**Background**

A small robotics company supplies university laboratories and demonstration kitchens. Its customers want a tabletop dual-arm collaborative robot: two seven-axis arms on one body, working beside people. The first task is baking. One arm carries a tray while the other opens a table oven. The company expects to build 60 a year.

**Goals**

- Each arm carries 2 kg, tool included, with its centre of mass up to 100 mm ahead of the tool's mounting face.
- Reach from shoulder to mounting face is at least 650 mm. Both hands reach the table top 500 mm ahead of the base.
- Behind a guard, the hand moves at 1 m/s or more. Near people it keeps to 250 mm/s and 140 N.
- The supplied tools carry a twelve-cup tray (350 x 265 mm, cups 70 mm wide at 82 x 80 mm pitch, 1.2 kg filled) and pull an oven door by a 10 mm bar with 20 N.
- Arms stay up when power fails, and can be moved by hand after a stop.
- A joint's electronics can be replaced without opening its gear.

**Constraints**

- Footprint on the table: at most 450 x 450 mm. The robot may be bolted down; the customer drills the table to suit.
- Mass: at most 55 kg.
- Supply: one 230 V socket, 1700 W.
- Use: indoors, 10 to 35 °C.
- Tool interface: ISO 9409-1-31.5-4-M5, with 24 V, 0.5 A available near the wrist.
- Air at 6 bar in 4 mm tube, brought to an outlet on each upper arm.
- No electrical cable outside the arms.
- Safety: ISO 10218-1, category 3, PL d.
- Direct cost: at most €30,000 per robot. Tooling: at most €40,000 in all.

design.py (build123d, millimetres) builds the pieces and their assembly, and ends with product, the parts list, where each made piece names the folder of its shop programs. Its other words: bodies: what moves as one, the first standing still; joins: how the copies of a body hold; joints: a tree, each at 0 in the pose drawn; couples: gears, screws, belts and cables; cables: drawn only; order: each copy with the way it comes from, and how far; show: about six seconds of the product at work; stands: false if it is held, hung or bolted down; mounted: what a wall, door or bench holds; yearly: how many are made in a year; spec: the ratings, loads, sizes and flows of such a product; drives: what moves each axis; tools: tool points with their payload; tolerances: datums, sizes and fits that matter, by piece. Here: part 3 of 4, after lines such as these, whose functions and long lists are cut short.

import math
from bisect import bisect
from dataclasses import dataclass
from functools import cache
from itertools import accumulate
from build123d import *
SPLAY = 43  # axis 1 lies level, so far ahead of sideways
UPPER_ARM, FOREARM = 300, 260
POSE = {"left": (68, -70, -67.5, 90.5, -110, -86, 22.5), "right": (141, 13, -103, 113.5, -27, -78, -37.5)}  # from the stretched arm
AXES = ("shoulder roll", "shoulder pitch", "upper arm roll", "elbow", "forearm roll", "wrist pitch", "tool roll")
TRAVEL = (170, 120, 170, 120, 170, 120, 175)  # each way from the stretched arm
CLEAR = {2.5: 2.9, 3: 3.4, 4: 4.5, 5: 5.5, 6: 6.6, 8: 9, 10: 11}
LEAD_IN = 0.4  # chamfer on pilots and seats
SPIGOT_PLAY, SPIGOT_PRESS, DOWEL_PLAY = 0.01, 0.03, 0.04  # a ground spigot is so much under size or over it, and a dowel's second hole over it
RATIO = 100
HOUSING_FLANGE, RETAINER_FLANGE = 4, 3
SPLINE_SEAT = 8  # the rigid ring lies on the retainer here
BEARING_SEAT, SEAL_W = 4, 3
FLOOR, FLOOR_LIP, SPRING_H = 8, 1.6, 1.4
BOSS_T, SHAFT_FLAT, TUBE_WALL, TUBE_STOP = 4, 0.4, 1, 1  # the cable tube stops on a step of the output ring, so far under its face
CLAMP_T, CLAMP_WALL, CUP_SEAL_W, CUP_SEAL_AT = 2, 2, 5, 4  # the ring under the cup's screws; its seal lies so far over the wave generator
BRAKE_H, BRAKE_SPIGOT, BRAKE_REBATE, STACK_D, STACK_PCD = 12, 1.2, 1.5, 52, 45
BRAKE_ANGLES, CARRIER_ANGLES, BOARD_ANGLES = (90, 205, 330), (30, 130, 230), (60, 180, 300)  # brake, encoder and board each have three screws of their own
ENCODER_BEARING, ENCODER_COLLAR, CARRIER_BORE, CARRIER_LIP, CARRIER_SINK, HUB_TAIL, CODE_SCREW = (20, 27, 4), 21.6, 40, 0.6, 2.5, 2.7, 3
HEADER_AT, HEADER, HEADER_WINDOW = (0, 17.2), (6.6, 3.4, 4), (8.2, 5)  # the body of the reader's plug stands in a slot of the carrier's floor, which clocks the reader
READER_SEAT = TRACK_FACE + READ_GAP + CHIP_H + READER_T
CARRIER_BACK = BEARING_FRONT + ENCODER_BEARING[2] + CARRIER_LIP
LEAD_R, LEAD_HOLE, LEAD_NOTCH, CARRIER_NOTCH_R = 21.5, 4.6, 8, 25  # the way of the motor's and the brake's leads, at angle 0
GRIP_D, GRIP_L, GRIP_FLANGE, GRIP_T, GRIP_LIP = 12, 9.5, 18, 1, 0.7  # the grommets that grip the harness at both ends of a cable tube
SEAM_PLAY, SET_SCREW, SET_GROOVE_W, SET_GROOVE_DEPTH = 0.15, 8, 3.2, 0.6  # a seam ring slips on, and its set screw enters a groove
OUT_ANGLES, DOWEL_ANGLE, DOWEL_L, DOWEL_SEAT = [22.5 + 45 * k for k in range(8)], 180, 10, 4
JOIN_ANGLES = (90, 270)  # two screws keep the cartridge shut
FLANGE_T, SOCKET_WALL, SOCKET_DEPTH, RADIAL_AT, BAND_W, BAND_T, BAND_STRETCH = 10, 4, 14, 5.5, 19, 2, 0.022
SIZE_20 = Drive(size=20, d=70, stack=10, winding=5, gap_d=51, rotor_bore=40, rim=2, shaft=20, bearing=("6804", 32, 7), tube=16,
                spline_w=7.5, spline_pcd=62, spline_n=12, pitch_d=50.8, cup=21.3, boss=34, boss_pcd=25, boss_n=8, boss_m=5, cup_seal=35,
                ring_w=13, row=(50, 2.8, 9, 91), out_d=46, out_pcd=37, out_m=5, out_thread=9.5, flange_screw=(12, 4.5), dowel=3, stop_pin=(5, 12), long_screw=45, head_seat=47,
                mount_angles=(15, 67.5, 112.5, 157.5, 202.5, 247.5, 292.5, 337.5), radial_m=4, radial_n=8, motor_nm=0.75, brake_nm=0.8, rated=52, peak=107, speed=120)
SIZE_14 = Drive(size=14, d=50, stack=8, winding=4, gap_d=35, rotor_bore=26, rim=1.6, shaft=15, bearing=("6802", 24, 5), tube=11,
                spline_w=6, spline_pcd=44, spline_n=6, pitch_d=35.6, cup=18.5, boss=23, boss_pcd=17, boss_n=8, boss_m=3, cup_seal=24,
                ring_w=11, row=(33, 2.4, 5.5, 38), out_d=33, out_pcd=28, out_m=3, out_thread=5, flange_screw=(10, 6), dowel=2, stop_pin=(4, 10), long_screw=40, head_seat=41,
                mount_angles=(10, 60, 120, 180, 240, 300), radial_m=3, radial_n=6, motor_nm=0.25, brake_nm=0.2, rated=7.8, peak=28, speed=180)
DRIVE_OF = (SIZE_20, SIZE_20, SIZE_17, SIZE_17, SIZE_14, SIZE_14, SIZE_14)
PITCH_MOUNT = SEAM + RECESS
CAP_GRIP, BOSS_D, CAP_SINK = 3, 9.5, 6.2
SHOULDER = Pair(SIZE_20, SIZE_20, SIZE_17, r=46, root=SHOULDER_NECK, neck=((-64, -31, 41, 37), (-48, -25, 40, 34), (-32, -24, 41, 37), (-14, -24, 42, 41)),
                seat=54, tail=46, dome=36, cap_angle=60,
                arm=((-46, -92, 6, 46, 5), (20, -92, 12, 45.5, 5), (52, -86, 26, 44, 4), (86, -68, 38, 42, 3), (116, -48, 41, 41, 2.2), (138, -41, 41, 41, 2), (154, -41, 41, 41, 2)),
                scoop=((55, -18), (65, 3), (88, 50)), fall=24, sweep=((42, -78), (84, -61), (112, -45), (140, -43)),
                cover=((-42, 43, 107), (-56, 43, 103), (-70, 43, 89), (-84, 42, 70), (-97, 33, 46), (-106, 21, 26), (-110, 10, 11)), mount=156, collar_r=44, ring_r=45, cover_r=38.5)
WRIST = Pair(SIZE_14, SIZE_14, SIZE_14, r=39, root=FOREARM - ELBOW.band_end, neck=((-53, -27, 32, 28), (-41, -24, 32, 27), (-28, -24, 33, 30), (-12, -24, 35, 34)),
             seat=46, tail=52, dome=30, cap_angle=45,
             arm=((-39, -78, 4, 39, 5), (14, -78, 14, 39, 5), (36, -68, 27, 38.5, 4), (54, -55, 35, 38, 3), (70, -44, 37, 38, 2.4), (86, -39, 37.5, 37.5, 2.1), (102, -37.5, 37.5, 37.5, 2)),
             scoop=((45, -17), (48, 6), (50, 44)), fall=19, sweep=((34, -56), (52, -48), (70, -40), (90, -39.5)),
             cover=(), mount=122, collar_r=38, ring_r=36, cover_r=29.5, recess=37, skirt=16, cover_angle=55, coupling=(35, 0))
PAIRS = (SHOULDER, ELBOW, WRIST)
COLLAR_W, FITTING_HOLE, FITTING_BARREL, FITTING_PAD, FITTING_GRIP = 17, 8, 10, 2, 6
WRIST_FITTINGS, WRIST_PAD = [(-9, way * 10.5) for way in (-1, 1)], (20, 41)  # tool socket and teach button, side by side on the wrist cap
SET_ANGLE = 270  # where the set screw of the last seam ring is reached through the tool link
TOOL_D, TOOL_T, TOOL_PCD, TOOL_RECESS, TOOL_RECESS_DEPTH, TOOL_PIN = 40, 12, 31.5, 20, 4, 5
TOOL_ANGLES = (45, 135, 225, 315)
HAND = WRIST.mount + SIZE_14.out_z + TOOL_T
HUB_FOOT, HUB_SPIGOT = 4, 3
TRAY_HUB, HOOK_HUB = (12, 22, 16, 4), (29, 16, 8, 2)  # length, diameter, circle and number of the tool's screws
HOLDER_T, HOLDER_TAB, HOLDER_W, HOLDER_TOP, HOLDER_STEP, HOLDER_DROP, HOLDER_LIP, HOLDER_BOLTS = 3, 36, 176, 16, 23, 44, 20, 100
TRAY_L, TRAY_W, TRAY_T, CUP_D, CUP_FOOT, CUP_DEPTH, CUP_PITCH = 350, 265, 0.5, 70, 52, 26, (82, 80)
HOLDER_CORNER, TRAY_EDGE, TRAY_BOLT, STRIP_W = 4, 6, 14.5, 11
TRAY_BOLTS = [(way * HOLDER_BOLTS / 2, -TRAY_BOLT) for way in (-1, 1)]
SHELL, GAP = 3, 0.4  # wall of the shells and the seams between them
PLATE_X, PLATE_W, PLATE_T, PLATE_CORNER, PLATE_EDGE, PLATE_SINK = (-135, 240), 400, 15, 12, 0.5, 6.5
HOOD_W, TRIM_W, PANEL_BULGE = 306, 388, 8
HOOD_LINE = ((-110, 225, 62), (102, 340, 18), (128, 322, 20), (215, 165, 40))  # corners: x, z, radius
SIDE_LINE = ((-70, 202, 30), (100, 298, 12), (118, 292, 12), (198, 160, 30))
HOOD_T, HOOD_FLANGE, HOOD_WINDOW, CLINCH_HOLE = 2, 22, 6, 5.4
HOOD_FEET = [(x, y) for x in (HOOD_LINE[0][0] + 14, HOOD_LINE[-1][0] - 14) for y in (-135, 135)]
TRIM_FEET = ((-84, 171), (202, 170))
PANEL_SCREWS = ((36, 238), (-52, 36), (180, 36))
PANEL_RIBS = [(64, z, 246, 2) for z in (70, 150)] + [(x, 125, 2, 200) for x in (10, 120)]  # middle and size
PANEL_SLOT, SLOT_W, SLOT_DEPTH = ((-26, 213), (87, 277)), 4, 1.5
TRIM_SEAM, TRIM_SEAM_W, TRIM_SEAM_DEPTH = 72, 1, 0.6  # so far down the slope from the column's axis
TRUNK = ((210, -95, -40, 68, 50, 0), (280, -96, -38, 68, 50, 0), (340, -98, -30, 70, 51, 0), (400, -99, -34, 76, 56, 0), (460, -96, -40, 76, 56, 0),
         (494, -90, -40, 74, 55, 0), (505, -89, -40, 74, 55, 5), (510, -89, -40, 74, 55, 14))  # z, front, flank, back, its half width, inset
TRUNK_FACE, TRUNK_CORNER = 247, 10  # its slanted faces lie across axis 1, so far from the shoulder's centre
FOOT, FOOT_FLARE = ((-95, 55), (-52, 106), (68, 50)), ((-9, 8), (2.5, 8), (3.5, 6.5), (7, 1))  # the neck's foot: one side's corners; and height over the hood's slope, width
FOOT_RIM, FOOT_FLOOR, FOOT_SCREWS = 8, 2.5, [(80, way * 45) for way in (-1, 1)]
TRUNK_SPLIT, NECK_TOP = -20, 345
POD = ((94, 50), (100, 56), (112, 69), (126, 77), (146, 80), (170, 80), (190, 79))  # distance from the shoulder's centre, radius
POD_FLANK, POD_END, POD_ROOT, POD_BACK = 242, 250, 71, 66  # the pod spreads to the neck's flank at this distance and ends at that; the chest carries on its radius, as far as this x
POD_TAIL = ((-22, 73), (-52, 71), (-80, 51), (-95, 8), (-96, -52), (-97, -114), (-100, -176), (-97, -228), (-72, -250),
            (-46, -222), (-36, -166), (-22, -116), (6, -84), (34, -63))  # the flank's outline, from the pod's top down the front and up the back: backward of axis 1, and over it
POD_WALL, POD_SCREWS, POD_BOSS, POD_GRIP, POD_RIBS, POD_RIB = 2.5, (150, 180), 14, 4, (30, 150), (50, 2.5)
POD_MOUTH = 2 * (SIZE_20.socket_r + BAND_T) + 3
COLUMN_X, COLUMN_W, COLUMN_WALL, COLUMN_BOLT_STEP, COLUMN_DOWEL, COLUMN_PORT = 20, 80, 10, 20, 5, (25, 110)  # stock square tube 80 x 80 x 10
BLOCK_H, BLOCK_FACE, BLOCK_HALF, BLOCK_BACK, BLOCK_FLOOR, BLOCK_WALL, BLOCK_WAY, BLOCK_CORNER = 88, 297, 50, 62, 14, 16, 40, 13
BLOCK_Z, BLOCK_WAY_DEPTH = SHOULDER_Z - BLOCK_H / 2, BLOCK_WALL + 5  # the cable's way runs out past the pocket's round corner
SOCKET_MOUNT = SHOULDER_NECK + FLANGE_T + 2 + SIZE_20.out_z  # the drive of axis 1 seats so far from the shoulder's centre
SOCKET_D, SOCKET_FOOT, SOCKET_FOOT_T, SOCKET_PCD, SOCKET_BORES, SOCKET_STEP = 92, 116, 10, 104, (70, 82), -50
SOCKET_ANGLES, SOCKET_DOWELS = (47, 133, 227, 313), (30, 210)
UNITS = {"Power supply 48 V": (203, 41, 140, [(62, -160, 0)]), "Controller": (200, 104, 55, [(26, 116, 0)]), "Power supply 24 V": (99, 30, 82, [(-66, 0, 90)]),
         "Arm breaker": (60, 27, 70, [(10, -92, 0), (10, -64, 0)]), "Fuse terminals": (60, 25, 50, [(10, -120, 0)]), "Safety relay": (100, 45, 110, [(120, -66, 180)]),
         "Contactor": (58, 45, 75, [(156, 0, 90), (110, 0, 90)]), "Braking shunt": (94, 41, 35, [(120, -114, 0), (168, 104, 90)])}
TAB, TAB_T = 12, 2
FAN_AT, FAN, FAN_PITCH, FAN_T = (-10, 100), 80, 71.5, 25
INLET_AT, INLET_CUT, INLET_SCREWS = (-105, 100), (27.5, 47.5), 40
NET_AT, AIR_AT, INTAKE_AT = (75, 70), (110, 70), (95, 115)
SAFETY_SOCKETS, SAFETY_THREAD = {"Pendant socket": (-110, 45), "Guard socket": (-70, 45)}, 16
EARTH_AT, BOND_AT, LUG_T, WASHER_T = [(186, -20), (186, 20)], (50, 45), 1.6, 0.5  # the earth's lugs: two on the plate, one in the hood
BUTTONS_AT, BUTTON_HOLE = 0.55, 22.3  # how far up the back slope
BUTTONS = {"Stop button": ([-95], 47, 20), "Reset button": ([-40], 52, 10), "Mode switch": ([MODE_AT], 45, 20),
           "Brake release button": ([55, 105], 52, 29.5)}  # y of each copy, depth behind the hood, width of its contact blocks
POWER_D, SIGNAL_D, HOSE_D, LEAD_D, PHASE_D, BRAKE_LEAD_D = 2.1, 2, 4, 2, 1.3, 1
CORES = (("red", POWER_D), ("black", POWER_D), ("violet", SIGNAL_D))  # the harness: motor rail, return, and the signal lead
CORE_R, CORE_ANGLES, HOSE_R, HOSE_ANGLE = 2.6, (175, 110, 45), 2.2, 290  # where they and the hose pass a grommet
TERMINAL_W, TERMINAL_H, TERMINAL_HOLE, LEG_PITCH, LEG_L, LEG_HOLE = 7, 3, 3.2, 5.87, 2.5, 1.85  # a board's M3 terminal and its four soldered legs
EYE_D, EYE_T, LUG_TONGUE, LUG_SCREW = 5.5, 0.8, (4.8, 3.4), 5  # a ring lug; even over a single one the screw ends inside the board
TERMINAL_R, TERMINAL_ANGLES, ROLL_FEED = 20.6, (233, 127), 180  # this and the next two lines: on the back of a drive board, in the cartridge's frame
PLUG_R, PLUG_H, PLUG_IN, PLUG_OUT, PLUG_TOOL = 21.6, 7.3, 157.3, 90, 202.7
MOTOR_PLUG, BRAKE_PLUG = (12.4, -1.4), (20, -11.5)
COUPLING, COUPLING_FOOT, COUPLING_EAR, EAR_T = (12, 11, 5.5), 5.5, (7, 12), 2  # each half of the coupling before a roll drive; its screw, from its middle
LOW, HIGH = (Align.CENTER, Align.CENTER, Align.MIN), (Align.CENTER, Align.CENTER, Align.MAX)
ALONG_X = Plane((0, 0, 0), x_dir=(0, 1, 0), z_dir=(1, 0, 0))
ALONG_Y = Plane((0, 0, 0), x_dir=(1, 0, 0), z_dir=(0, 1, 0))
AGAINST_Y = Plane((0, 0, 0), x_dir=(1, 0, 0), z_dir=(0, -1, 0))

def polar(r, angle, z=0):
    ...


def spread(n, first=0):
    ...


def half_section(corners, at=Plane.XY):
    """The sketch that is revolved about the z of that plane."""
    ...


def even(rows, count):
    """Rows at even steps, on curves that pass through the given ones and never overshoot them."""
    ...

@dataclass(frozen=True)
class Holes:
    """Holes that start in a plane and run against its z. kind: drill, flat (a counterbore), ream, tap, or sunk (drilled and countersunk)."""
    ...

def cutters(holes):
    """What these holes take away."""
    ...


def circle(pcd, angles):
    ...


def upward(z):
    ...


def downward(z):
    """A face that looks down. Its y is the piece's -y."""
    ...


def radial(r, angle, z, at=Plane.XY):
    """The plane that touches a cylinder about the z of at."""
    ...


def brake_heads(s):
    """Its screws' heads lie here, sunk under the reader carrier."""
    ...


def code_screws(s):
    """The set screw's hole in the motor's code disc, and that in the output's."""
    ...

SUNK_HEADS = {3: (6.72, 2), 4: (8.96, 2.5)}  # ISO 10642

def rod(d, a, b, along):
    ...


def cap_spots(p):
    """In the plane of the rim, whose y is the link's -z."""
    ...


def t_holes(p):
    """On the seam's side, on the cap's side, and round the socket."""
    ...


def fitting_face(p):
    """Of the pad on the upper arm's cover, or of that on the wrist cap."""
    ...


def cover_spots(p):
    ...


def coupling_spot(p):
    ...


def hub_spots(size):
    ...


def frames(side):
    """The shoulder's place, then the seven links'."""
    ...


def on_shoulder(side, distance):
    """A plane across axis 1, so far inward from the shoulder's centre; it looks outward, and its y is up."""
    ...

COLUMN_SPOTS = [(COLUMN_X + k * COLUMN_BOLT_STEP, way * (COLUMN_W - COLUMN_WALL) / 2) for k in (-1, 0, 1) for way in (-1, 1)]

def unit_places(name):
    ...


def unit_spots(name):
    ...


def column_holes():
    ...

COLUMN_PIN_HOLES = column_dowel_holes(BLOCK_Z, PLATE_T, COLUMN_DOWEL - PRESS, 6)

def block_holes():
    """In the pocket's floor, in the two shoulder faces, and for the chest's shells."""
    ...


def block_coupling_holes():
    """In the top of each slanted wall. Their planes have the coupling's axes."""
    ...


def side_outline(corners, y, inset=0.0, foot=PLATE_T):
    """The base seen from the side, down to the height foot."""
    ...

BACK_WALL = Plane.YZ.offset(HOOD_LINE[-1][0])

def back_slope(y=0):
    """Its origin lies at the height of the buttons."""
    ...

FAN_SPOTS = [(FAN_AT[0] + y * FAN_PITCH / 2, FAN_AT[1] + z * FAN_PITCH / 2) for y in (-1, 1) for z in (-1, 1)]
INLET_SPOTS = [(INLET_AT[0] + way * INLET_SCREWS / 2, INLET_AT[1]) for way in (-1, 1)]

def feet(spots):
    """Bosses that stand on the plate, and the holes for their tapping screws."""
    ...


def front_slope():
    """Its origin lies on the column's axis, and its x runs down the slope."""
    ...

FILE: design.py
def make_trim(way):
    """The white band between the hood and a side panel; way is -1 on the left."""
    y0, y1 = -HOOD_W / 2, -TRIM_W / 2
    bosses, holes = feet([(x, -y) for x, y in TRIM_FEET])
    with BuildPart() as trim:
        loft([side_outline(HOOD_LINE, y0), side_outline(SIDE_LINE, y1)], ruled=True)
        loft([side_outline(HOOD_LINE, y0, 7, 0), side_outline(HOOD_LINE, y0 - 3, 7, 0), side_outline(SIDE_LINE, y1 + 2, 3.5, 0), side_outline(SIDE_LINE, y1, 5, 0)], ruled=True, mode=Mode.SUBTRACT)
        with BuildPart(mode=Mode.SUBTRACT):  # the seam is a groove in one piece
            with Locations(front_slope().location * Pos(TRIM_SEAM, 0)):
                Box(TRIM_SEAM_W, 2 * TRIM_W, 80)
            loft([side_outline(HOOD_LINE, y0, TRIM_SEAM_DEPTH), side_outline(SIDE_LINE, y1, TRIM_SEAM_DEPTH)], ruled=True, mode=Mode.SUBTRACT)
        lip = side_outline(HOOD_LINE, y0, HOOD_T + GAP, PLATE_T + 22).cut(side_outline(HOOD_LINE, y0, 6.5, 0))
        extrude(lip, 6, dir=(0, 1, 0))
        add(bosses)
        add(holes, mode=Mode.SUBTRACT)
        with BuildPart():  # lugs for the side panel
            with BuildSketch(Plane.XZ.offset(-y1)):
                for (x, z), turn in zip(PANEL_SCREWS, (120, 180, 0)):
                    with Locations(Location((x, z), turn) * Pos(10, 0)):
                        SlotCenterToCenter(20, 12)
            extrude(amount=-3)
            with BuildSketch(Plane.XZ.offset(-y1)):
                with Locations(*PANEL_SCREWS):
                    Circle(5.5)
            extrude(amount=-14)
            extrude(side_outline(SIDE_LINE, y1, 1), 20, dir=(0, 1, 0), mode=Mode.INTERSECT)
        add(cutters([Holes(Plane.XZ.offset(-y1), PANEL_SCREWS, 3.4, 14)]), mode=Mode.SUBTRACT)
        if way > 0:
            mirror(about=Plane.XZ, mode=Mode.REPLACE)
    return trim.part


def make_side_panel(way):
    y0, y1 = -TRIM_W / 2, -TRIM_W / 2 - PANEL_BULGE
    (a, b), outside = PANEL_SLOT, Plane.XZ.offset(-y1)
    with BuildPart() as panel:
        loft([side_outline(SIDE_LINE, y0, 1, PLATE_T + 1), side_outline(SIDE_LINE, y1, 7, PLATE_T + 1)], ruled=True)
        loft([side_outline(SIDE_LINE, y0, 5, PLATE_T + 4), side_outline(SIDE_LINE, y1 + SHELL, 8.5, PLATE_T + 4)], ruled=True, mode=Mode.SUBTRACT)
        with BuildSketch(Plane.XZ.offset(-y0)):
            with Locations(*PANEL_SCREWS):
                Circle(7)
            for x, z, wide, high in PANEL_RIBS:
                with Locations((x, z)):
                    Rectangle(wide, high)
        extrude(amount=PANEL_BULGE - 1)
        add(cutters([Holes(outside, PANEL_SCREWS, CLEAR[4], PANEL_BULGE), Holes(outside, PANEL_SCREWS, 9, PANEL_BULGE - 4, "flat")]), mode=Mode.SUBTRACT)
        with BuildSketch(outside):
            SlotCenterPoint(((a[0] + b[0]) / 2, (a[1] + b[1]) / 2), b, SLOT_W)
        extrude(amount=-SLOT_DEPTH, mode=Mode.SUBTRACT)
        if way > 0:
            mirror(about=Plane.XZ, mode=Mode.REPLACE)
    return panel.part


# ---------------------------------------------------------------- Neck, chest and shoulder pods

def trunk_corners(front, flank, back, wide):
    """One side of the trunk, seen from above."""
    face = on_shoulder("right", TRUNK_FACE).origin
    on_face = lambda x: (x, face.Y + (x - face.X) * math.tan(math.radians(SPLAY)))
    return [on_face(front), on_face(flank), (back, wide)]


def trunk_outline(corners, inset, at):
    with BuildSketch(at, mode=Mode.PRIVATE) as outline:
        Polygon(*((x, -y) for x, y in corners), *reversed(corners), align=None)
        if inset:
            offset(amount=-inset, kind=Kind.INTERSECTION, mode=Mode.REPLACE)
        fillet(outline.vertices(), TRUNK_CORNER - min(inset, SHELL))
    return outline.sketch.face().outer_wire()


@cache
def trunk_skin(wall=0.0):
    top = TRUNK[-1][-1]
    return Solid.make_loft([trunk_outline(trunk_corners(*row), inset + wall * (1 - inset / top / 2), upward(z - wall * (k == 0 or inset / top))) for k, (z, *row, inset) in enumerate(even(TRUNK, 32))])


def on_slope(corners, inset, high):
    """An outline of the trunk, so high over the hood's slope."""
    slope = front_slope()
    return trunk_outline([((COLUMN_X - x) / slope.z_dir.Z, y) for x, y in reversed(corners)], inset, Plane(Pos(0, 0, high) * slope.location))


def neck_foot():
    """The neck flares out where it stands on the hood, and reaches down to its front bend."""
    return Solid.make_loft([on_slope(FOOT, -wide, high) for high, wide in FOOT_FLARE], ruled=True)


def over_hood(lift=1.5 * GAP):
    """The room that the hood takes."""
    return Solid.extrude(Pos(0, 0, lift) * side_outline(HOOD_LINE, -HOOD_W), (0, 2 * HOOD_W, 0))


def over_foot():
    """The room above the neck's foot."""
    return Pos(0, 0, FOOT_FLARE[-1][0] + GAP) * front_slope().location * Box(900, 900, 500, align=LOW, mode=Mode.PRIVATE)


def make_neck_foot():
    """The light plinth under the chest's front and the pods' flanks. Two screws draw it down on the hood."""
    slope = front_slope()
    with BuildPart() as foot:
        add(neck_foot())
        extrude(Face(on_slope(trunk_corners(*TRUNK[0][1:-1]), FOOT_RIM, FOOT_FLOOR)), FOOT_RIM, dir=(0, 0, 1), mode=Mode.SUBTRACT)
        with BuildSketch(slope):
            with Locations(*FOOT_SCREWS):
                Circle(5.5)
        extrude(amount=18)
        add(cutters([Holes(slope.reverse(), FOOT_SCREWS, 3.4, 15)]), mode=Mode.SUBTRACT)
        add(slab(-150, TRUNK_SPLIT), mode=Mode.INTERSECT)
        add(slab(TRUNK_SPLIT - HOOD_WINDOW, 0, y0=-COLUMN_W / 2 - HOOD_WINDOW, y1=COLUMN_W / 2 + HOOD_WINDOW), mode=Mode.SUBTRACT)
        add(over_hood(0), mode=Mode.SUBTRACT)
    return foot.part


def slab(x0, x1, z0=100, z1=600, y0=-400, y1=400):
    return Solid.make_box(x1 - x0, y1 - y0, z1 - z0, Plane((x0, y0, z0)))


def pod_section(distance, r, spread_out, wall):
    """A circle about axis 1, drawn out by that share toward the flank's outline. The pod is drawn in the left shoulder's frame."""
    angles = spread(24, 105)
    tail = [Vector(*spot) - Vector(polar(POD_ROOT, a)) for spot, a in zip(POD_TAIL, angles)] + [Vector()] * (len(angles) - len(POD_TAIL))
    spots = [Vector(polar(r, a)) + out * spread_out for a, out in zip(angles, tail)]
    spots = [spot + (after - before).cross(Vector(0, 0, -1)).normalized() * wall for before, spot, after in zip(spots[-1:] + spots, spots, spots[1:] + spots[:1])]
    at = ALONG_X.offset(-distance)
    return Wire([Edge.make_spline([at.from_local_coords(spot) for spot in spots[-4:] + spots[:-4]], periodic=True, parameters=list(range(len(spots) + 1)))])


@cache
def pod_skin(wall=0.0):
    """The left pod: a cone at its mouth, then a barrel that spreads into the neck's flank."""
    (start, r), turns = POD[-1], [math.radians(12 * k) for k in range(1, 8)]
    barrel = [(far + wall * max(1 - k / 6, 0.3), radius, 0, wall * min(0.6 + k / 12, 1)) for k, (far, radius) in enumerate(even(POD, 11))]
    shares = [(math.sin(t) / math.sin(turns[-1]), (1 - math.cos(t)) / (1 - math.cos(turns[-1]))) for t in turns]
    flare = [(start + (POD_FLANK - start) * along + wall * (0.3 + 0.7 * along), r + (POD_ROOT - r) * math.sin(along * math.pi / 2) ** 2, out, wall) for along, out in shares]
    return Solid.make_loft([pod_section(*row) for row in barrel + flare]).fuse(pod_root(flare[-1][0], POD_END + wall, wall))


def pod_root(start, end, wall=0.0):
    """The flank's outline, run on along axis 1."""
    return Solid.extrude(Face(pod_section(start, POD_ROOT, 1, wall)), (start - end, 0, 0))


@cache
def trunk_shell():
    """Neck and chest as one shell, standing on the hood, with an open root for each pod."""
    left, both = frames("left")[0], lambda solid: [solid, solid.mirror(Plane.XZ)]
    with BuildPart() as shell:
        add(trunk_skin())
        add(neck_foot() & slab(TRUNK_SPLIT + GAP, 150))
        add(both(left * pod_root(POD_END + GAP, 380) & slab(-150, POD_BACK, y1=-GAP)))
        add(trunk_skin(SHELL), mode=Mode.SUBTRACT)
        add(both(left * pod_root(POD_END + GAP + SHELL, 380, SHELL) & slab(-150, POD_BACK - SHELL, y1=-GAP)), mode=Mode.SUBTRACT)
        add(both(rod(2 * (POD_ROOT - 2 * SHELL), -POD_END - 20, -POD_FLANK, on_shoulder("left", 0))), mode=Mode.SUBTRACT)
        add(over_hood(), mode=Mode.SUBTRACT)
    return shell.part


def deep_bosses(at, spots):
    """Bosses from the frame's face out to the skin, and their counterbored holes."""
    bosses = [(at.location * Pos(x, y) * Solid.make_cylinder(6.5, 100)) & trunk_skin(SHELL / 2) for x, y in spots]
    return bosses, cutters([Holes(at.offset(5), spots, CLEAR[4], 6)]), cutters([Holes(at.offset(100), spots, 8, 100 - SHELL, "flat")])


def shell_screws():
    """For each shell: the frame's faces that it is screwed to, and where."""
    _, _, front, *flanks = column_holes()[:5]
    chest, back = block_holes()[-1]
    return {"Chest front": [(h.at, h.spots) for h in (front, chest)], "Neck back": [(h.at, h.spots) for h in flanks], "Chest back": [(back.at, back.spots)]}


def make_trunk_piece(name, region):
    with BuildPart() as piece:
        add(trunk_shell())
        add(region, mode=Mode.INTERSECT)
        for at, spots in shell_screws()[name]:
            bosses, holes, sinks = deep_bosses(at, spots)
            add(bosses)
            add(holes, mode=Mode.SUBTRACT)
            add(sinks, mode=Mode.SUBTRACT)
    return piece.part


def make_chest_front():
    return make_trunk_piece("Chest front", slab(-150, TRUNK_SPLIT) & over_foot())


def make_chest_back():
    return make_trunk_piece("Chest back", slab(TRUNK_SPLIT + GAP, 150, NECK_TOP + GAP))


def make_neck_back():
    return make_trunk_piece("Neck back", slab(TRUNK_SPLIT + GAP, 150, z1=NECK_TOP))


POD_FEET = [radial(SOCKET_D / 2, 270, -far, ALONG_X) for far in POD_SCREWS]  # where the pod's two bosses stand on the socket's underside


def make_shoulder_pod(side):
    """One shell from the band of axis 1 down to the neck's foot: the pod and the neck's light flank."""
    torso, r = frames("left")[0].inverse(), POD[-2][1]
    with BuildPart(mode=Mode.PRIVATE) as seat:  # two bosses and two ribs stand on the socket
        with Locations(*(foot.offset(-1) for foot in POD_FEET)):
            Cylinder(POD_BOSS / 2, r, align=LOW)
        with Locations(*(radial(SOCKET_D / 2 + GAP / 2, a, -sum(POD_SCREWS) / 2, ALONG_X) for a in POD_RIBS)):
            Box(*POD_RIB, r, align=LOW)
    with BuildPart() as pod:
        add(pod_skin())
        add(pod_skin(POD_WALL).cut(*seat.solids()), mode=Mode.SUBTRACT)
        add(rod(SOCKET_D, -POD_FLANK, -POD[2][0], ALONG_X), mode=Mode.SUBTRACT)
        add(rod(POD_MOUTH, -POD[2][0], 0, ALONG_X), mode=Mode.SUBTRACT)
        for foot in POD_FEET:
            add(cutters([Holes(foot.offset(POD_GRIP), [(0, 0)], CLEAR[4], POD_GRIP + 1)]), mode=Mode.SUBTRACT)
            add(cutters([Holes(foot.offset(r), [(0, 0)], 8, r - POD_GRIP, "flat")]), mode=Mode.SUBTRACT)
        add(torso * over_foot(), mode=Mode.INTERSECT)
        add(torso * trunk_skin(-GAP), mode=Mode.SUBTRACT)
        if side == "right":
            mirror(about=Plane.XZ, mode=Mode.REPLACE)
    return pod.part


# ---------------------------------------------------------------- Bought electrics

def make_unit(name):
    """A cased unit. Its brackets or DIN rail are drawn as two feet, and its terminals as a strip on top."""
    long, wide, high, _ = UNITS[name]
    with BuildPart() as unit:
        Box(long, wide, high, align=LOW)
        Box(long + 2 * TAB, min(wide, 30), TAB_T, align=LOW)
        with Locations((long / 2 - 8, 0, high)):
            Box(12, wide - 6, 8, align=LOW)
        with Locations((-10, 0, high)):
            with GridLocations(7, 0, int(long / 14), 1):
                Box(3, wide - 12, 1.5, align=HIGH, mode=Mode.SUBTRACT)  # vents
        add(cutters([Holes(upward(TAB_T), [(way * (long + TAB) / 2, 0) for way in (-1, 1)], CLEAR[4], TAB_T)]), mode=Mode.SUBTRACT)
    return unit.part


def make_fan():
    with BuildPart() as fan:
        with BuildSketch():
            RectangleRounded(FAN, FAN, 4)
            Circle(38, mode=Mode.SUBTRACT)
            Circle(17.5)
            with PolarLocations(27.5, 7):
                Rectangle(24, 7, rotation=20)
            with GridLocations(FAN_PITCH, FAN_PITCH, 2, 2):
                Circle(2.15, mode=Mode.SUBTRACT)
        extrude(amount=-FAN_T)
    return fan.part


def make_mains_inlet():
    with BuildPart() as inlet:
        with BuildSketch():
            RectangleRounded(31, 51.5, 2)
            SlotOverall(50, 12)
        extrude(amount=3)
        add(cutters([Holes(upward(3), [(way * INLET_SCREWS / 2, 0) for way in (-1, 1)], CLEAR[3], 3, "sunk", head=SUNK_HEADS[3][0])]), mode=Mode.SUBTRACT)
        Box(INLET_CUT[0] - 0.5, INLET_CUT[1] - 0.5, 24, align=HIGH)
        with Locations((0, -13.5, 3)):
            Box(24, 16.5, 17, align=HIGH, mode=Mode.SUBTRACT)
        with Locations((0, 14, 3)):
            Box(19, 12, 3, align=LOW)  # the rocker
    return inlet.part


def make_stop_button():
    with BuildPart() as button:
        revolve(half_section([(0, -13), (11, -13), (11, 0), (14.75, 0), (14.75, 11), (9, 11), (9, 20), (20, 20), (20, 33), (12, 39), (0, 39)]), Axis.Z)
    return button.part


def make_push_button():
    with BuildPart() as button:
        revolve(half_section([(0, -13), (11, -13), (11, 0), (14.75, 0), (14.75, 11, 2), (11.5, 11), (11.5, 10), (11, 10), (11, 11), (0, 11)]), Axis.Z)
    return button.part


def make_mode_switch():
    """Its key is taken out, which locks the mode."""
    with BuildPart() as switch:
        revolve(half_section([(0, -13), (11, -13), (11, 0), (15, 0), (15, 9, 1.5), (9.5, 9), (9.5, 10.5, 0.6), (0, 10.5)]), Axis.Z)
        with Locations((0, BUTTON_HOLE / 2)):
            Box(3, 2.4, 1.6, align=HIGH)  # the nose in the hood's notch
        with Locations((0, 0, 10.5)):
            Box(2, 8, 18, rotation=(0, 0, 45), align=HIGH, mode=Mode.SUBTRACT)
    return switch.part


def make_contacts(name):
    """They clip onto the button's barrel, behind the hood."""
    _, deep, wide = BUTTONS[name]
    with BuildPart() as contacts:
        with Locations((0, 0, -13)):
            Box(29.5, 29.5, 6, align=HIGH)
            Box(wide, 38, deep - 13, align=HIGH)
    return contacts.part


def make_safety_socket():
    """A panel socket for an M12 plug; the room for the plug lies round its insert. Its contacts are left out."""
    r = SAFETY_THREAD / 2
    with BuildPart() as socket:
        revolve(half_section([(0, -15), (r, -15), (r, 0), (10, 0), (10, 4, LEAD_IN), (6, 4), (6, -5), (4.2, -5), (4.2, 3.5), (0, 3.5)]), Axis.Z)
    return socket.part


def make_grommet():
    r, t = COLUMN_PORT[0] / 2, COLUMN_WALL
    with BuildPart() as grommet:
        revolve(half_section([(r - 3, 2, 0.8), (r + 2.5, 2, 0.8), (r + 2.5, 0), (r, 0), (r, -t), (r + 1.2, -t), (r - 0.5, -t - 3), (r - 3, -t - 3, 0.8)]), Axis.Z)
    return grommet.part

def make_earth_lug():
    with BuildPart() as lug:
        with BuildSketch():
            Circle(4)
            Rectangle(8, 3.6, align=(Align.MIN, Align.CENTER))
            Circle(2.15, mode=Mode.SUBTRACT)
        extrude(amount=LUG_T)
        with BuildSketch(Plane.YZ.offset(7)):  # the barrel that is crimped on the wire
            with Locations((0, 2.1)):
                Circle(2.1)
        extrude(amount=7)
    return lug.part


# ---------------------------------------------------------------- Where each copy goes, and in what order

PLACES, BODIES, JOINS, ORDER, JOINTS, COUPLES, DRIVES, TOOLS, CABLES, BOUGHT, COUPLINGS = {}, {"torso": []}, [], [], [], [], [], [], [], {}, {}
UP, DOWN, FLIP = (0, 0, 1), (0, 0, -1), Rot(180, 0, 0)
BRIGHT_SCREWS = ("ISO4762 M3x10", "ISO4762 M3x40", "TAPPING 4.2x16")  # zinc plated; their heads lie open in the caps, round the tool flange and in the side panels
T_NAMES, L_NAMES = ("Shoulder", "Elbow", "Wrist"), ("Upper arm", "Forearm", "Tool link")


def point(frame, p=(0, 0, 0)):
    return [round(v, 3) for v in (frame * Pos(*p)).position]


def heading(frame, v=UP):
    return [round(c, 6) for c in ((frame * Pos(*v)).position - frame.position).normalized()]


def put(piece, body, *places):
    """Adds copies of a piece to a body, and gives their names."""
    first = len(PLACES.setdefault(piece, []))
    PLACES[piece] += places
    names = [f"{piece}-{first + k + 1}" for k in range(len(places))]
    BODIES.setdefault(body, []).extend(names)
    return names


def step(names, frame, way=UP, travel=30):
    return {"put": names, "from": heading(frame, way), "travel": travel}


def fasteners(kind, d, length, body, at, spots, deep=4):
    """Screws or dowels at these spots of a plane, and the step that puts them in."""
    name, standard = {"cap": (f"Cap screw M{d}x{length}", f"ISO4762 M{d}x{length}"), "locked": (f"Cap screw M{d}x{length}, thread lock", f"ISO4762 M{d}x{length}"),
                      "sunk": (f"Countersunk screw M{d}x{length}, thread lock", f"ISO10642 M{d}x{length}"), "tapping": (f"Tapping screw {d}x{length}", f"TAPPING {d}x{length}"), "dowel": (f"Dowel {d}x{length}", f"ISO2338 {d}x{length}")}[kind]
    BOUGHT[name] = {"bought": standard, **({} if kind == "dowel" else {"finish": "stainless steel" if kind == "cap" else "zinc steel" if standard in BRIGHT_SCREWS else "blackened steel"})}
    return step(put(name, body, *(at * Pos(x, y) for x, y in spots)), at, UP, length + deep)


def screws(m, length, body, at, spots, deep=4):
    """Cap screws with thread lock. Those of the earth, the fan and the tray go without."""
    return fasteners("locked", m, length, body, at, spots, deep)


def with_grommet(piece, body, place, out, s):
    """A piece for an output ring is fitted with its grommet aside; this gives the group."""
    first, grommet = put(piece, body, place), put("Output grommet", body, out * Pos(0, 0, s.out_z))
    ORDER.append({"group": f"{first[0]} with grommet", "steps": [{"put": first}, step(grommet, out, DOWN, 15)]})
    JOINS.append([*grommet, *first, "press"])
    return [f"@{first[0]} with grommet"]


def fix_output(s, ring, body, out, length, grip):
    """Once a piece stands on the output ring's pilot, its dowel is driven in through it; then it is screwed down."""
    dowel = fasteners("dowel", s.dowel, DOWEL_L, body, out * Pos(0, 0, s.out_z - DOWEL_SEAT), circle(s.out_pcd, [DOWEL_ANGLE]), 8)
    JOINS.append([dowel["put"][0], ring, "press"])
    ORDER.extend([dowel, screws(s.out_m, length, body, out * Pos(0, 0, s.out_z + grip), circle(s.out_pcd, OUT_ANGLES))])


def code_screw(body, frame, hole, shaft_d):
    """A code disc's set screw, with its tip on the shaft."""
    place = frame * radial(shaft_d / 2 + CODE_SCREW, 0, hole.at.origin.Z).location
    return step(put("Set screw M2x3, thread lock", body, place), place, UP, 18)


def cable(d, finish, *legs):
    """Each leg: a body, a frame, and points in it with their headings."""
    CABLES.append({"d": d, "finish": finish, "through": [[body, point(frame, p), heading(frame, v)] for body, frame, *spots in legs for p, v in spots]})


def gear_group(s, joint, fixed, turned, seat, out, last):
    """The cup is centred on the cable tube before its screws go in, and meshed with the rigid ring in plain sight. No cable passes the last axis, so it has no stop pin.
    The cup's screws carry the torque by friction: they are class 12.9, tightened to 9 N m (M5), 4.5 (M4) or 2 (M3).
    The three faces between output bearing, gear housing, rigid ring and retainer, and both of the cup's boss, get anaerobic flange sealant."""
    one = lambda piece, body, place: put(f"{piece} {s.size}", body, place)[0]
    inner, outer = (one(f"Output bearing {ring} ring", body, place) for ring, body, place in (("inner", turned, out), ("outer", fixed, seat)))
    tube, cup, clamp = (one(n, turned, out) for n in ("Cable tube", "Flexspline", "Cup clamp ring"))
    seal = one("Cup seal", turned, out * Pos(0, 0, s.cup_seal_z + CUP_SEAL_W) * FLIP)
    over_tube = lambda piece: step([piece], seat, DOWN, 110)
    stop = [] if last else [step(put("Stop pin {}x{}".format(*s.stop_pin), fixed, seat * Pos(polar(s.stop_r, s.stop_angle, s.ring_top - s.stop_seat))), seat, UP, 15)]
    ORDER.append({"group": f"{joint} gear", "steps": [
        {"put": [inner, outer]}, *stop, step([tube], seat, DOWN), over_tube(cup), over_tube(clamp),
        screws(s.boss_m, 12, turned, out * Pos(0, 0, s.boss_z - BOSS_T - CLAMP_T) * FLIP, circle(s.boss_pcd, spread(s.boss_n)), 85),
        over_tube(seal), over_tube(one("Gear housing", fixed, seat)), over_tube(one("Circular spline", fixed, seat))]})
    JOINS.extend([[tube, inner, "press"], [seal, clamp, "press"], *([*pin["put"], outer, "press"] for pin in stop)])
    return inner, cup


def motor_group(s, joint, fixed, rotor, seat):
    """The motor with its shaft and the wave generator."""
    z, one = lambda height: seat * Pos(0, 0, height), lambda piece, body, place=seat: put(f"{piece} {s.size}", body, place)[0]
    housing, stator, windings, retainer = (one(n, fixed) for n in ("Drive housing", "Stator", "Windings", "Bearing retainer"))
    shaft, magnets, generator, clip = (one(n, rotor) for n in ("Rotor shaft", "Magnet rotor", "Wave generator", "Circlip"))
    front, rear = ([one("Rotor bearing inner ring", rotor, z(h)), one("Rotor bearing outer ring", fixed, z(h))] for h in (BEARING_SEAT - s.bearing[2], s.rear_bearing))
    spring, seal = one("Wave spring", fixed, z(s.floor_out + FLOOR_LIP)), one("Lip seal", fixed, z(SPLINE_SEAT - SEAL_W))
    bush = put("Lead bush", fixed, seat * Pos(LEAD_R, 0, s.floor_out) * FLIP)
    ORDER.append({"group": rotor, "steps": [{"put": [shaft]}, step([magnets], seat, DOWN, 50), step(front, seat, UP, 35), step(rear, seat, DOWN, 30)]})
    ORDER.append({"group": f"{joint} motor", "steps": [
        {"put": [housing]}, step(bush, seat, DOWN, 10), step([stator, windings], seat), step([spring], seat, UP, 40), step([f"@{rotor}"], seat, UP, 55), step([retainer], seat, UP, 35),
        screws(2.5, 6, fixed, z(HOUSING_FLANGE + RETAINER_FLANGE), circle(s.mount_pcd, JOIN_ANGLES)), step([seal], seat), step([generator], seat), step([clip], seat, UP, 15)]})
    JOINS.extend([[stator, housing, "glue"], [magnets, shaft, "glue"], [front[0], shaft, "press"], [rear[0], shaft, "press"], [front[1], retainer, "glue"], [seal, retainer, "press"],
                  [clip, shaft, "snap"], [bush[0], housing, "glue"]])
    return stator, magnets, generator


def encoder_group(s, joint, fixed, turned, seat, out):
    """Carrier, bearing, reader and the output's code disc go on and come off as one. The disc is clamped at any angle, and zeroed afterwards."""
    behind = lambda frame, deep: frame * Pos(0, 0, s.brake_end - deep)
    carrier, reader = put("Reader carrier", fixed, behind(seat, 0)), put("Encoder reader board", fixed, behind(seat, READER_SEAT))
    inner, outer = (put(f"Encoder bearing {ring} ring", body, behind(frame, CARRIER_BACK - CARRIER_LIP))[0] for ring, body, frame in (("inner", turned, out), ("outer", fixed, seat)))
    disc = put(f"Output code disc {s.size}", turned, seat)
    ORDER.append({"group": f"{joint} encoder", "steps": [{"put": carrier}, step([inner, outer], seat, UP, 20), step(reader, seat, UP, 20), step(disc, seat, UP, 20)]})
    JOINS.extend([[outer, carrier[0], "glue"], [reader[0], carrier[0], "glue"], [inner, disc[0], "press"]])


def board_group(s, joint, fixed, seat):
    """The drive board with its two terminals and the encoder's socket; it gives the board."""
    board, socket = put("Drive board", fixed, seat * Pos(0, 0, s.board_z) * FLIP), put("Encoder socket", fixed, seat * Pos(*HEADER_AT, s.board_z))
    terminals = put("Board terminal", fixed, *(seat * Pos(polar(TERMINAL_R, a, s.board_back)) * Rot(0, 0, a) * FLIP for a in TERMINAL_ANGLES))
    ORDER.append({"group": f"{joint} board", "steps": [{"put": board}, step(socket, seat, UP, 10), step(terminals, seat, DOWN, 10)]})
    JOINS.extend([part, *board, "solder"] for part in socket + terminals)
    return board


def lug_steps(s, axis, fixed, seat):
    """On each terminal lie the lug that feeds the board and, pointing inward, the one that leads on to the next. A pitch drive is fed over its rim, a roll drive from the side of the link's window."""
    feeding, onward = [a if axis % 2 else ROLL_FEED for a in TERMINAL_ANGLES], [a + 180 for a in TERMINAL_ANGLES]
    layers, top = [feeding, onward] if axis < len(AXES) - 1 else [feeding], s.board_back - TERMINAL_H
    steps = [step(put("Ring lug", fixed, *(seat * Pos(polar(TERMINAL_R, a, top - k * EYE_T)) * Rot(0, 0, turn) * FLIP for a, turn in zip(TERMINAL_ANGLES, turns))), seat, DOWN, 10) for k, turns in enumerate(layers)]
    return [*steps, screws(3, LUG_SCREW, fixed, seat * Pos(0, 0, top - len(layers) * EYE_T) * FLIP, circle(2 * TERMINAL_R, [-a for a in TERMINAL_ANGLES]))]


def motor_leads(s, fixed, seat):
    """Along the notches of brake, carrier and board, to their plugs on the board's back."""
    back, r = s.board_back, CARRIER_NOTCH_R - 1
    for k, colour in enumerate(("brown", "blue", "grey")):  # the three phases
        (x, y, _), beside, pin = Vector(LEAD_R, 0) + polar(0.78, 120 * k - 120), 1.5 * k - 0.5, MOTOR_PLUG[1] + 4 * (k - 1)
        inward = max(s.coil_r - x, 0)
        cable(PHASE_D, f"{colour} ptfe", (fixed, seat, ((x + inward, y, s.stack_end - s.winding + 1.2 * bool(inward)), (-inward, 0, -1)), ((x, y, s.floor_in - 2), DOWN), ((x, y, s.floor_out - 1), DOWN),
                                          ((r, beside, s.brake_end + BRAKE_REBATE), DOWN), ((r, beside, back + 1), DOWN), ((r - 4, (beside + pin) / 2, back - 3.5), (-4, (pin - beside) / 2, 0)),
                                          ((MOTOR_PLUG[0] + 3, pin, back - 2.5), (-1, 0, 0.3))))
    for k, colour in enumerate(("black", "red")):  # the brake's coil
        start, plug = Vector(r - 0.5 + 1.1 * k, -2.3, back - 6.3), Vector(BRAKE_PLUG[0] + k - 0.5, BRAKE_PLUG[1], back - 6.3)
        over = plug - start
        cable(BRAKE_LEAD_D, f"{colour} ptfe", (fixed, seat, ((start.X, -LEAD_NOTCH / 2, s.brake_end + 8), (0, 1, -1)), ((start.X, start.Y, s.brake_end + BRAKE_REBATE), DOWN), (tuple(start), DOWN),
                                               (tuple(start + over / 2 - Vector(0, 0, over.length / 2)), tuple(over)), (tuple(plug), UP)))


def cartridge(side, axis, fixed, turned, seat, out):
    """One joint; it gives the output ring. seat: the cartridge's frame on the link that holds it; out: the same frame as the driven link carries it.
    The wave generator goes into the meshed gear last, on its motor, while the shaft's rear nose is turned."""
    s, joint, last = DRIVE_OF[axis], f"{side} {AXES[axis]}", axis == len(AXES) - 1
    rotor, z = f"{joint} rotor", lambda height: seat * Pos(0, 0, height)
    ring, cup = gear_group(s, joint, fixed, turned, seat, out, last)
    stator, magnets, generator = motor_group(s, joint, fixed, rotor, seat)
    encoder_group(s, joint, fixed, turned, seat, out)
    from_behind = lambda length, height, angles: screws(2.5, length, fixed, z(height) * FLIP, circle(STACK_PCD, [-a for a in angles]))
    (on_rotor, on_tube), board = code_screws(s), board_group(s, joint, fixed, seat)
    steps = [{"put": [f"@{joint} gear"]}, step([f"@{joint} motor"], seat, DOWN, 90), screws(3, s.long_screw, fixed, z(s.head_seat), circle(s.spline_pcd, spread(s.spline_n))),
             step(put(f"Brake body {s.size}", fixed, seat) + put(f"Brake disc {s.size}", rotor, seat), seat, DOWN, 35), from_behind(16, brake_heads(s), BRAKE_ANGLES),
             step(put(f"Motor code disc {s.size}", rotor, seat), seat, DOWN, 20), code_screw(rotor, seat, on_rotor, s.nose - SPIGOT_PLAY),
             step([f"@{joint} encoder"], seat, DOWN, 25), from_behind(30, s.brake_end - CARRIER_BACK + CARRIER_SINK, CARRIER_ANGLES), code_screw(turned, seat, on_tube, s.tube - SPIGOT_PLAY),
             step(put("Board spacer", fixed, *(z(s.board_z) * Pos(*q) for q in circle(STACK_PCD, BOARD_ANGLES))), seat, DOWN, 10),
             step([f"@{joint} board"], seat, DOWN, 10), from_behind(12, s.board_back, BOARD_ANGLES)]
    if not last:
        grommet = put("Board grommet", fixed, z(s.board_back))
        steps.append(step(grommet, seat, DOWN, 10))
        JOINS.append([*grommet, *board, "snap"])
    lugs = lug_steps(s, axis, fixed, seat)
    on_bench, under_cap = ([], lugs) if axis % 2 else (lugs, [])
    ORDER.extend([{"group": f"{joint} drive", "steps": steps + on_bench}, step([f"@{joint} drive"], seat, UP, 105),
                  screws(3, 16, fixed, z(HOUSING_FLANGE + RETAINER_FLANGE), circle(s.mount_pcd, s.mount_angles), s.out_z), *under_cap])
    q, about = POSE[side][axis], {"type": "hinge", "on": fixed, "at": point(z(s.ring_top)), "axis": heading(seat, DOWN if axis % 2 else UP)}
    JOINTS.extend([{"name": joint, "moves": turned, "range": [-TRAVEL[axis] - q, TRAVEL[axis] - q], **about}, {"name": rotor, "moves": rotor, **about}])
    COUPLES.append({"follows": rotor, "drive": joint, "ratio": -RATIO, "between": [generator, cup], "unit": True})
    DRIVES.append({"joint": joint, "by": [stator, magnets], "rated": s.rated, "peak": s.peak, "speed": s.speed, "brake": True})
    motor_leads(s, fixed, seat)
    return ring


def roll_flange(s, ring, body, out):
    ORDER.append(step(with_grommet(f"Output flange {s.size}", body, out, out, s), out))
    fix_output(s, ring, body, out, *s.flange_screw)


def coupling(body, ear):
    """Screws a coupling down at the origin of ear, and gives its own frame."""
    frame = ear * Pos(-COUPLING_EAR[0], -COUPLING_EAR[1])
    ORDER.extend([step(put("Harness socket", body, frame) + put("Harness plug", body, frame), frame, UP, 20), screws(3, 8, body, ear * Pos(0, 0, EAR_T), [(0, 0)])])
    return frame


def harness(route):
    """route gives the legs of each core by its number."""
    for k, (colour, d) in enumerate(CORES):
        cable(d, f"{colour} ptfe", *route(k))


def at_coupling(k, way):
    """Where a core enters the plug, way -1, or leaves the socket."""
    return (way * COUPLING[0], 3 * (k - 1), COUPLING_FOOT + COUPLING[2] / 2), (1, 0, 0)


def in_tube(r, angle, s, fixed, turned, seat, out):
    """From the board's grommet to the output's; between them a core or hose winds with the joint."""
    twist, z0, z1 = (seat.inverse() * out).orientation.Z, s.board_z + GRIP_LIP, s.out_z
    winding = polar(r * math.radians(twist) * 1.5, angle + twist / 2 + 90, z1 - z0)
    return [(fixed, seat, (polar(r, angle, s.board_back - GRIP_T), UP), (polar(r, angle, z0), UP), (polar(r, angle + twist / 2, (z0 + z1) / 2), winding)),
            (turned, out, (polar(r, angle, z1), UP), (polar(r, angle, z1 + GRIP_L), UP))]


def on_lug(k, s, turn):
    """Where a power core ends, on the tongue of a lug that points this way."""
    return Vector(polar(TERMINAL_R, TERMINAL_ANGLES[k], s.board_back - TERMINAL_H - 2 * EYE_T)) + polar(LUG_TONGUE[0] - 0.5, turn)


def through_joint(k, s, fixed, turned, seat, out):
    """A core leaves its terminal or plug, loops back into the cable tube and comes out at the output."""
    back, hole = s.board_back, Vector(polar(CORE_R, CORE_ANGLES[k]))
    start = Vector(polar(TERMINAL_R, TERMINAL_ANGLES[k]) if k < len(TERMINAL_ANGLES) else polar(PLUG_R, PLUG_OUT))
    way, bend = (hole - start).normalized(), 3.4 * CORES[k][1]
    spot = lambda base, along, high: tuple(base + way * along + Vector(0, 0, back - high))
    if k < len(TERMINAL_ANGLES):
        loop = [(tuple(on_lug(k, s, TERMINAL_ANGLES[k] + 180)), tuple(way + Vector(DOWN))), (spot(hole, -bend, GRIP_T + bend), tuple(way))]
    else:
        loop = [(spot(start, 0, PLUG_H), DOWN), (spot(start, bend, PLUG_H + bend - 0.5), tuple(way)), (spot(hole, -2, PLUG_H), tuple(way + Vector(0, 0, 2)))]
    return [(fixed, seat, *loop), *in_tube(CORE_R, CORE_ANGLES[k], s, fixed, turned, seat, out)]


def into_barrel(k, p, body, link, seat):
    """Up the neck, beside the cartridge and over to its board, which lies open under the cap."""
    s, back = p.pitch, p.pitch.board_back
    if k < len(TERMINAL_ANGLES):
        a, r = TERMINAL_ANGLES[k], TERMINAL_R + 11
        side = math.copysign(1, a - 180)
        over = [(polar(r, a - side * 20, s.brake_end + 2), polar(1, a + side * 70, -0.9)), (polar(r, a, back + 2.4), DOWN), (tuple(on_lug(k, s, a)), polar(1, a + 180))]
    else:
        side, bend = 0, 3.2 * SIGNAL_D
        over = [(polar(PLUG_R + 2 * bend, PLUG_IN, back), DOWN), (polar(PLUG_R + 2 * bend, PLUG_IN, back - PLUG_H), DOWN),
                (polar(PLUG_R + bend, PLUG_IN, back - PLUG_H - bend), polar(1, PLUG_IN + 180)), (polar(PLUG_R, PLUG_IN, back - PLUG_H), UP)]
    return [(body, link, ((-p.r - 2, 13, 4 - 8 * (side > 0) + 4 * (side < 0)), (1, 0.8, -0.3 * side))), (body, seat, *over)]


def onto_board(k, s, way):
    """A core's end on the board of a roll drive, which a power core nears this way."""
    return (tuple(on_lug(k, s, ROLL_FEED)), way) if k < len(TERMINAL_ANGLES) else (polar(PLUG_R, PLUG_IN, s.board_back - PLUG_H), UP)


def along_arm(k, p, body, link, seat, socket):
    """The tail of a roll drive: from the coupling under the cover, in at the window and on to the board."""
    window = ((p.r + 13 + k, p.back + 16, 2.5 * k - 2), (0.15, 1, -0.5))
    under_tongue = [((p.r - 1, p.back - 5, 3 * k + 1), (1, 0.9, -0.1))] * bool(p.skirt)
    return [(body, socket, at_coupling(k, 1)), (body, link, *under_tongue, window), (body, seat, onto_board(k, p.after, (1, 0.4 * (2 * k - 1), 0.5)))]


def first_joint(side):
    s, seat, foot = SIZE_20, on_shoulder(side, SOCKET_MOUNT).location, on_shoulder(side, BLOCK_FACE).location
    out = frames(side)[1] * ALONG_X.offset(-SOCKET_MOUNT).location
    dowels = fasteners("dowel", 4, 12, "torso", foot * Pos(0, 0, -6), circle(SOCKET_PCD, SOCKET_DOWELS))
    ORDER.extend([dowels, step(put("Shoulder socket", "torso", seat), seat), screws(6, 20, "torso", foot * Pos(0, 0, SOCKET_FOOT_T), circle(SOCKET_PCD, SOCKET_ANGLES))])
    roll_flange(s, cartridge(side, 0, "torso", f"{side} link 1", seat, out), f"{side} link 1", out)
    socket = COUPLINGS[side] = coupling("torso", block_coupling_holes()[list(POSE).index(side)].at.location)
    down = lambda k: [((-20, 36, 3 * k - 29), (0, -1, 0)), ((3 * k - 3, 8, -BLOCK_WALL - 4), (0.3, -0.4, 1)), ((3 * k - 3, 5, 10), UP)]
    harness(lambda k: [("torso", socket, at_coupling(k, 1)), ("torso", foot, *down(k)), ("torso", seat, onto_board(k, s, UP))])


def with_fittings(piece, body, link, p, fittings):
    """A cap or cover gets its brass fittings aside; this gives what then goes onto the link."""
    first = put(piece, body, link)
    if not fittings:
        return first
    face, steps = link * fitting_face(p).location, [{"put": first}]
    for name, spot in fittings.items():
        steps += [step(put(name, body, face * Pos(*spot)), face, UP, 14), step(put("Panel nut", body, face * Pos(*spot, -FITTING_GRIP) * FLIP), face, DOWN, 12)]
    ORDER.append({"group": f"{first[0]} with fittings", "steps": steps})
    return [f"@{first[0]} with fittings"]


def arm(side):
    link, body = frames(side), [f"{side} link {k}" for k in range(8)]
    roll_seat, roll_out, body[0] = on_shoulder(side, SOCKET_MOUNT).location, link[1] * ALONG_X.offset(-SOCKET_MOUNT).location, "torso"
    ORDER.append(step(put(f"{side.title()} shoulder pod", "torso", link[0]), roll_seat, UP, 290))
    ORDER.extend(screws(4, 10, "torso", link[0] * foot.offset(POD_GRIP).location, [(0, 0)], 34) for foot in POD_FEET)
    for k, (p, t_name, l_name, length) in enumerate(zip(PAIRS, T_NAMES, L_NAMES, (UPPER_ARM, FOREARM, HAND))):
        t, l, t_body, l_body, b = link[2 * k + 1], link[2 * k + 2], body[2 * k + 1], body[2 * k + 2], p.before
        seat, out = (f * AGAINST_Y.offset(-PITCH_MOUNT).location for f in (t, l))
        ORDER.append(step(put(f"{t_name} link", t_body, t), t, (1, 0, 0)))
        ORDER.extend(fasteners("sunk", b.radial_m, 2 * b.radial_m + 4, t_body, t * h.at.offset(-0.2).location, h.spots) for h in t_holes(p)[2])
        # The band is slipped onto the link beforehand, and drawn over the screws' heads now
        ORDER.append({"put": put(f"Seam band {b.size}", t_body, t * ALONG_X.offset(-p.root - BAND_W).location), "in_place": "opened"})
        ring = cartridge(side, 2 * k + 1, t_body, l_body, seat, out)
        ORDER.append(step(with_grommet(l_name, l_body, l, out, p.pitch), l, (0, -1, 0), 50))
        fix_output(p.pitch, ring, l_body, out, 2 * p.pitch.out_m + 6, p.grip)
        harness(lambda core: through_joint(core, b, body[2 * k], t_body, roll_seat, roll_out) + into_barrel(core, p, t_body, t, seat))
        roll_seat, roll_out = l * ALONG_X.offset(p.mount).location, link[2 * k + 3] * ALONG_X.offset(p.mount - length).location
        ring = cartridge(side, 2 * k + 2, l_body, body[2 * k + 3], roll_seat, roll_out)
        socket = coupling(l_body, l * AGAINST_Y.offset(-p.back).location * Pos(*coupling_spot(p)) * Rot(0, 0, p.coupling[1]))
        harness(lambda core: [*through_joint(core, p.pitch, t_body, l_body, seat, out), (l_body, socket, at_coupling(core, -1))])
        harness(lambda core: along_arm(core, p, l_body, l, roll_seat, socket))
        set_screw = roll_seat * radial(p.after.housing_d / 2 - SET_GROOVE_DEPTH + SET_SCREW, SET_ANGLE * (p is WRIST), p.after.set_z).location
        ORDER.extend([step(put(f"{l_name} seam ring", l_body, roll_seat), roll_seat, UP, 45), step(put("Set screw M3x8", l_body, set_screw), set_screw, UP, 22)])
        if p is not WRIST:
            roll_flange(p.after, ring, body[2 * k + 3], roll_out)
        cap = with_fittings(f"{t_name} cap", t_body, t, p, dict(zip(("Tool socket", "Teach button"), WRIST_FITTINGS)) if p is WRIST else {})
        ORDER.extend([step(cap, t, (0, 1, 0)), screws(3, 10, t_body, t * ALONG_Y.offset(p.seat + CAP_GRIP).location, cap_spots(p), 25)])
        cover = with_fittings(f"{l_name} cover", l_body, l, p, {"Air outlet": (0, 0)} if p is SHOULDER else {})
        ORDER.extend([step(cover, l, (0, -1, 0), 40), screws(3, 8, l_body, l * AGAINST_Y.offset(CAP_GRIP - p.back).location, cover_spots(p), 30)])
    flange = put("Tool flange", body[7], roll_out)
    ORDER.append(step(flange, roll_out))
    fix_output(SIZE_14, ring, body[7], roll_out, *SIZE_14.flange_screw)
    TOOLS.append({"on": flange[0], "at": point(link[7]), "payload_kg": 2})
    for k, spot in enumerate(WRIST_FITTINGS):  # from the wrist pitch's board to the tool socket and the teach button
        plug = polar(PLUG_R, PLUG_TOOL + 6 * k - 3, SIZE_14.board_back - PLUG_H + 1)
        cable(LEAD_D, "grey pvc", (body[5], seat, (plug, DOWN)), (body[5], link[5] * fitting_face(WRIST).location, ((*spot, -FITTING_BARREL), UP)))


def tool(side, hub, size, sheet, lying=Location()):
    """A hub on the tool flange, and a bent sheet on the hub."""
    body, face = f"{side} link 7", frames(side)[7] * ALONG_X.location
    plate = face * Pos(0, 0, size[0])
    ORDER.extend([step(put(hub, body, face), face), screws(5, 10, body, face * Pos(0, 0, HUB_FOOT), circle(TOOL_PCD, TOOL_ANGLES)),
                  step(put(sheet, body, plate * lying), plate), screws(3, 8, body, plate * Pos(0, 0, HOLDER_T), hub_spots(size))])
    return body, plate


def tools():
    tool("right", "Hook hub", HOOK_HUB, "Door hook", Pos(0, 0, HOLDER_T) * Rot(0, 180, 0))
    body, plate = tool("left", "Tray hub", TRAY_HUB, "Tray holder")
    lip = plate * ALONG_Y.offset(HOLDER_T - HOLDER_DROP).location
    ORDER.extend([step(put("Baking tray", body, lip * Rot(0, 0, 180) * Pos(0, TRAY_EDGE + TRAY_W / 2)), lip, (0, -0.3, 1), 40), step(put("Clamp strip", body, lip * Pos(0, -TRAY_BOLT, TRAY_T)), lip, UP, 10),
                  fasteners("cap", 3, 12, body, lip * Pos(0, 0, TRAY_T + HOLDER_T), TRAY_BOLTS), step(put("Lock nut M3", body, *(lip * Pos(x, y, -HOLDER_T) * FLIP for x, y in TRAY_BOLTS)), lip, DOWN, 8)])


EARTH_LUGS = [*(Pos(x, y, PLATE_T) * Rot(0, 0, math.copysign(90, y)) for x, y in EARTH_AT), BACK_WALL.location * Pos(*BOND_AT, -HOOD_T) * FLIP]


def base():
    floor, back, under = Location(), BACK_WALL.location, lambda spots: [(x, -y) for x, y in spots]
    still = lambda name, place=floor: put(name, "torso", place)
    shell = lambda name, way, travel: [step(still(name), floor, way, travel), *(screws(4, 8, "torso", at.offset(SHELL).location, spots) for at, spots in shell_screws()[name])]
    foot_screws = lambda spots: fasteners("tapping", 4.2, 16, "torso", downward(10).location, under(spots))
    dowels = [fasteners("dowel", COLUMN_DOWEL, 12, "torso", h.at.offset(-h.depth).location, h.spots) for h in COLUMN_PIN_HOLES]
    JOINS.extend([pin, "Column-1", "press"] for end in dowels for pin in end["put"])
    ORDER.extend([{"group": "column", "steps": [{"put": still("Column")}, *dowels]}, {"put": still("Base plate")}, step(["@column"], floor), screws(6, 25, "torso", downward(PLATE_SINK).location, under(COLUMN_SPOTS))])
    ORDER.extend(step(still("Grommet", h.at.location * Pos(*h.spots[0])), h.at.location, UP, 10) for h in column_holes()[-2:])
    for name in UNITS:
        ORDER.extend([step(put(name, "torso", *unit_places(name)), floor), screws(4, 10, "torso", Pos(0, 0, PLATE_T + TAB_T), unit_spots(name))])
    ORDER.extend([step(put("Earth lug", "torso", *EARTH_LUGS[:2]), floor), step(put("Wave washer M4", "torso", *(lug * Pos(0, 0, LUG_T) for lug in EARTH_LUGS[:2])), floor),
                  fasteners("cap", 4, 10, "torso", Pos(0, 0, PLATE_T + LUG_T + WASHER_T), EARTH_AT)])
    inside, bond = back * Pos(0, 0, -HOOD_T), EARTH_LUGS[2]
    clinch_nuts = put("Clinch nut M4", "torso", *(Pos(x, y, PLATE_T + HOOD_T) for x, y in HOOD_FEET))
    JOINS.extend([nut, "Hood-1", "press"] for nut in clinch_nuts)
    hood = [{"put": still("Hood")}, step(clinch_nuts, floor, UP, 10), step(still("Fan", inside * Pos(*FAN_AT)), back, DOWN), fasteners("cap", 4, 35, "torso", back, FAN_SPOTS),
            step(put("Lock nut M4", "torso", *(inside * Pos(*q, -FAN_T) * FLIP for q in FAN_SPOTS)), back, DOWN, 10), step(still("Mains inlet", back * Pos(*INLET_AT)), back),
            fasteners("sunk", 3, 10, "torso", back * Pos(0, 0, 3), INLET_SPOTS), step(put("Lock nut M3", "torso", *(inside * Pos(*q) * FLIP for q in INLET_SPOTS)), back, DOWN, 25),
            fasteners("cap", 4, 10, "torso", back, [BOND_AT]), step(still("Earth lug", bond), bond, UP, 10), step(still("Wave washer M4", bond * Pos(0, 0, LUG_T)), bond, UP, 10),
            step(still("Lock nut M4", bond * Pos(0, 0, LUG_T + WASHER_T)), bond, UP, 10)]
    for name, at in ((name, back_slope(y).location) for name, (places, *_) in BUTTONS.items() for y in places):
        hood += [step(still(name, at), at, UP, 18), step(still("Button nut", at * Pos(0, 0, -HOOD_T) * FLIP), at, DOWN, 15), step(still(f"{name} contacts", at), at, DOWN, 10)]
    for name, spot in (("Network socket", NET_AT), ("Air inlet", AIR_AT)):
        hood += [step(still(name, back * Pos(*spot)), back, UP, 14), step(still("Panel nut", inside * Pos(*spot) * FLIP), back, DOWN, 10)]
    hood.append(step(still("Air splitter", back * Pos(*AIR_AT, -FITTING_BARREL) * FLIP), back, DOWN, 20))
    JOINS.append(["Air splitter-1", "Air inlet-1", "press"])
    for name, spot in SAFETY_SOCKETS.items():
        hood += [step(still(name, back * Pos(*spot)), back, UP, 20), step(still("Socket nut", inside * Pos(*spot) * FLIP), back, DOWN, 20)]
    hood += [step(still("Neck foot"), front_slope().location), fasteners("tapping", 4.2, 16, "torso", front_slope().reverse().offset(HOOD_T).location, FOOT_SCREWS)]
    ORDER.extend([{"group": "hood", "steps": hood}, step(["@hood"], floor, UP, 390), screws(4, 10, "torso", downward(10).location, under(HOOD_FEET), 12)])
    for way, side in ((-1, "Left"), (1, "Right")):
        heads = Plane((0, way * (TRIM_W / 2 + 4), 0), x_dir=(1, 0, 0), z_dir=(0, way, 0))
        ORDER.extend([step(still(f"{side} trim"), floor, (0, way, 0), 60), foot_screws([(x, way * y) for x, y in TRIM_FEET]), step(still(f"{side} side panel"), floor, (0, way, 0)),
                      fasteners("tapping", 4.2, 16, "torso", heads.location, [(x, -way * z) for x, z in PANEL_SCREWS])])
    ORDER.extend([*shell("Neck back", UP, 130), step(still("Shoulder block"), floor), screws(6, 25, "torso", Pos(0, 0, BLOCK_Z + BLOCK_FLOOR), COLUMN_SPOTS)])
    for side in POSE:
        first_joint(side)
    ORDER.extend([*shell("Chest front", (-1, 0, 0), 110), *shell("Chest back", (1, 0, 0), 110)])


def terminal(name, along=0, copy=0):
    long, _, high, _ = UNITS[name]
    return tuple(point(unit_places(name)[copy], (long / 2 - 8, along, high + 8)))
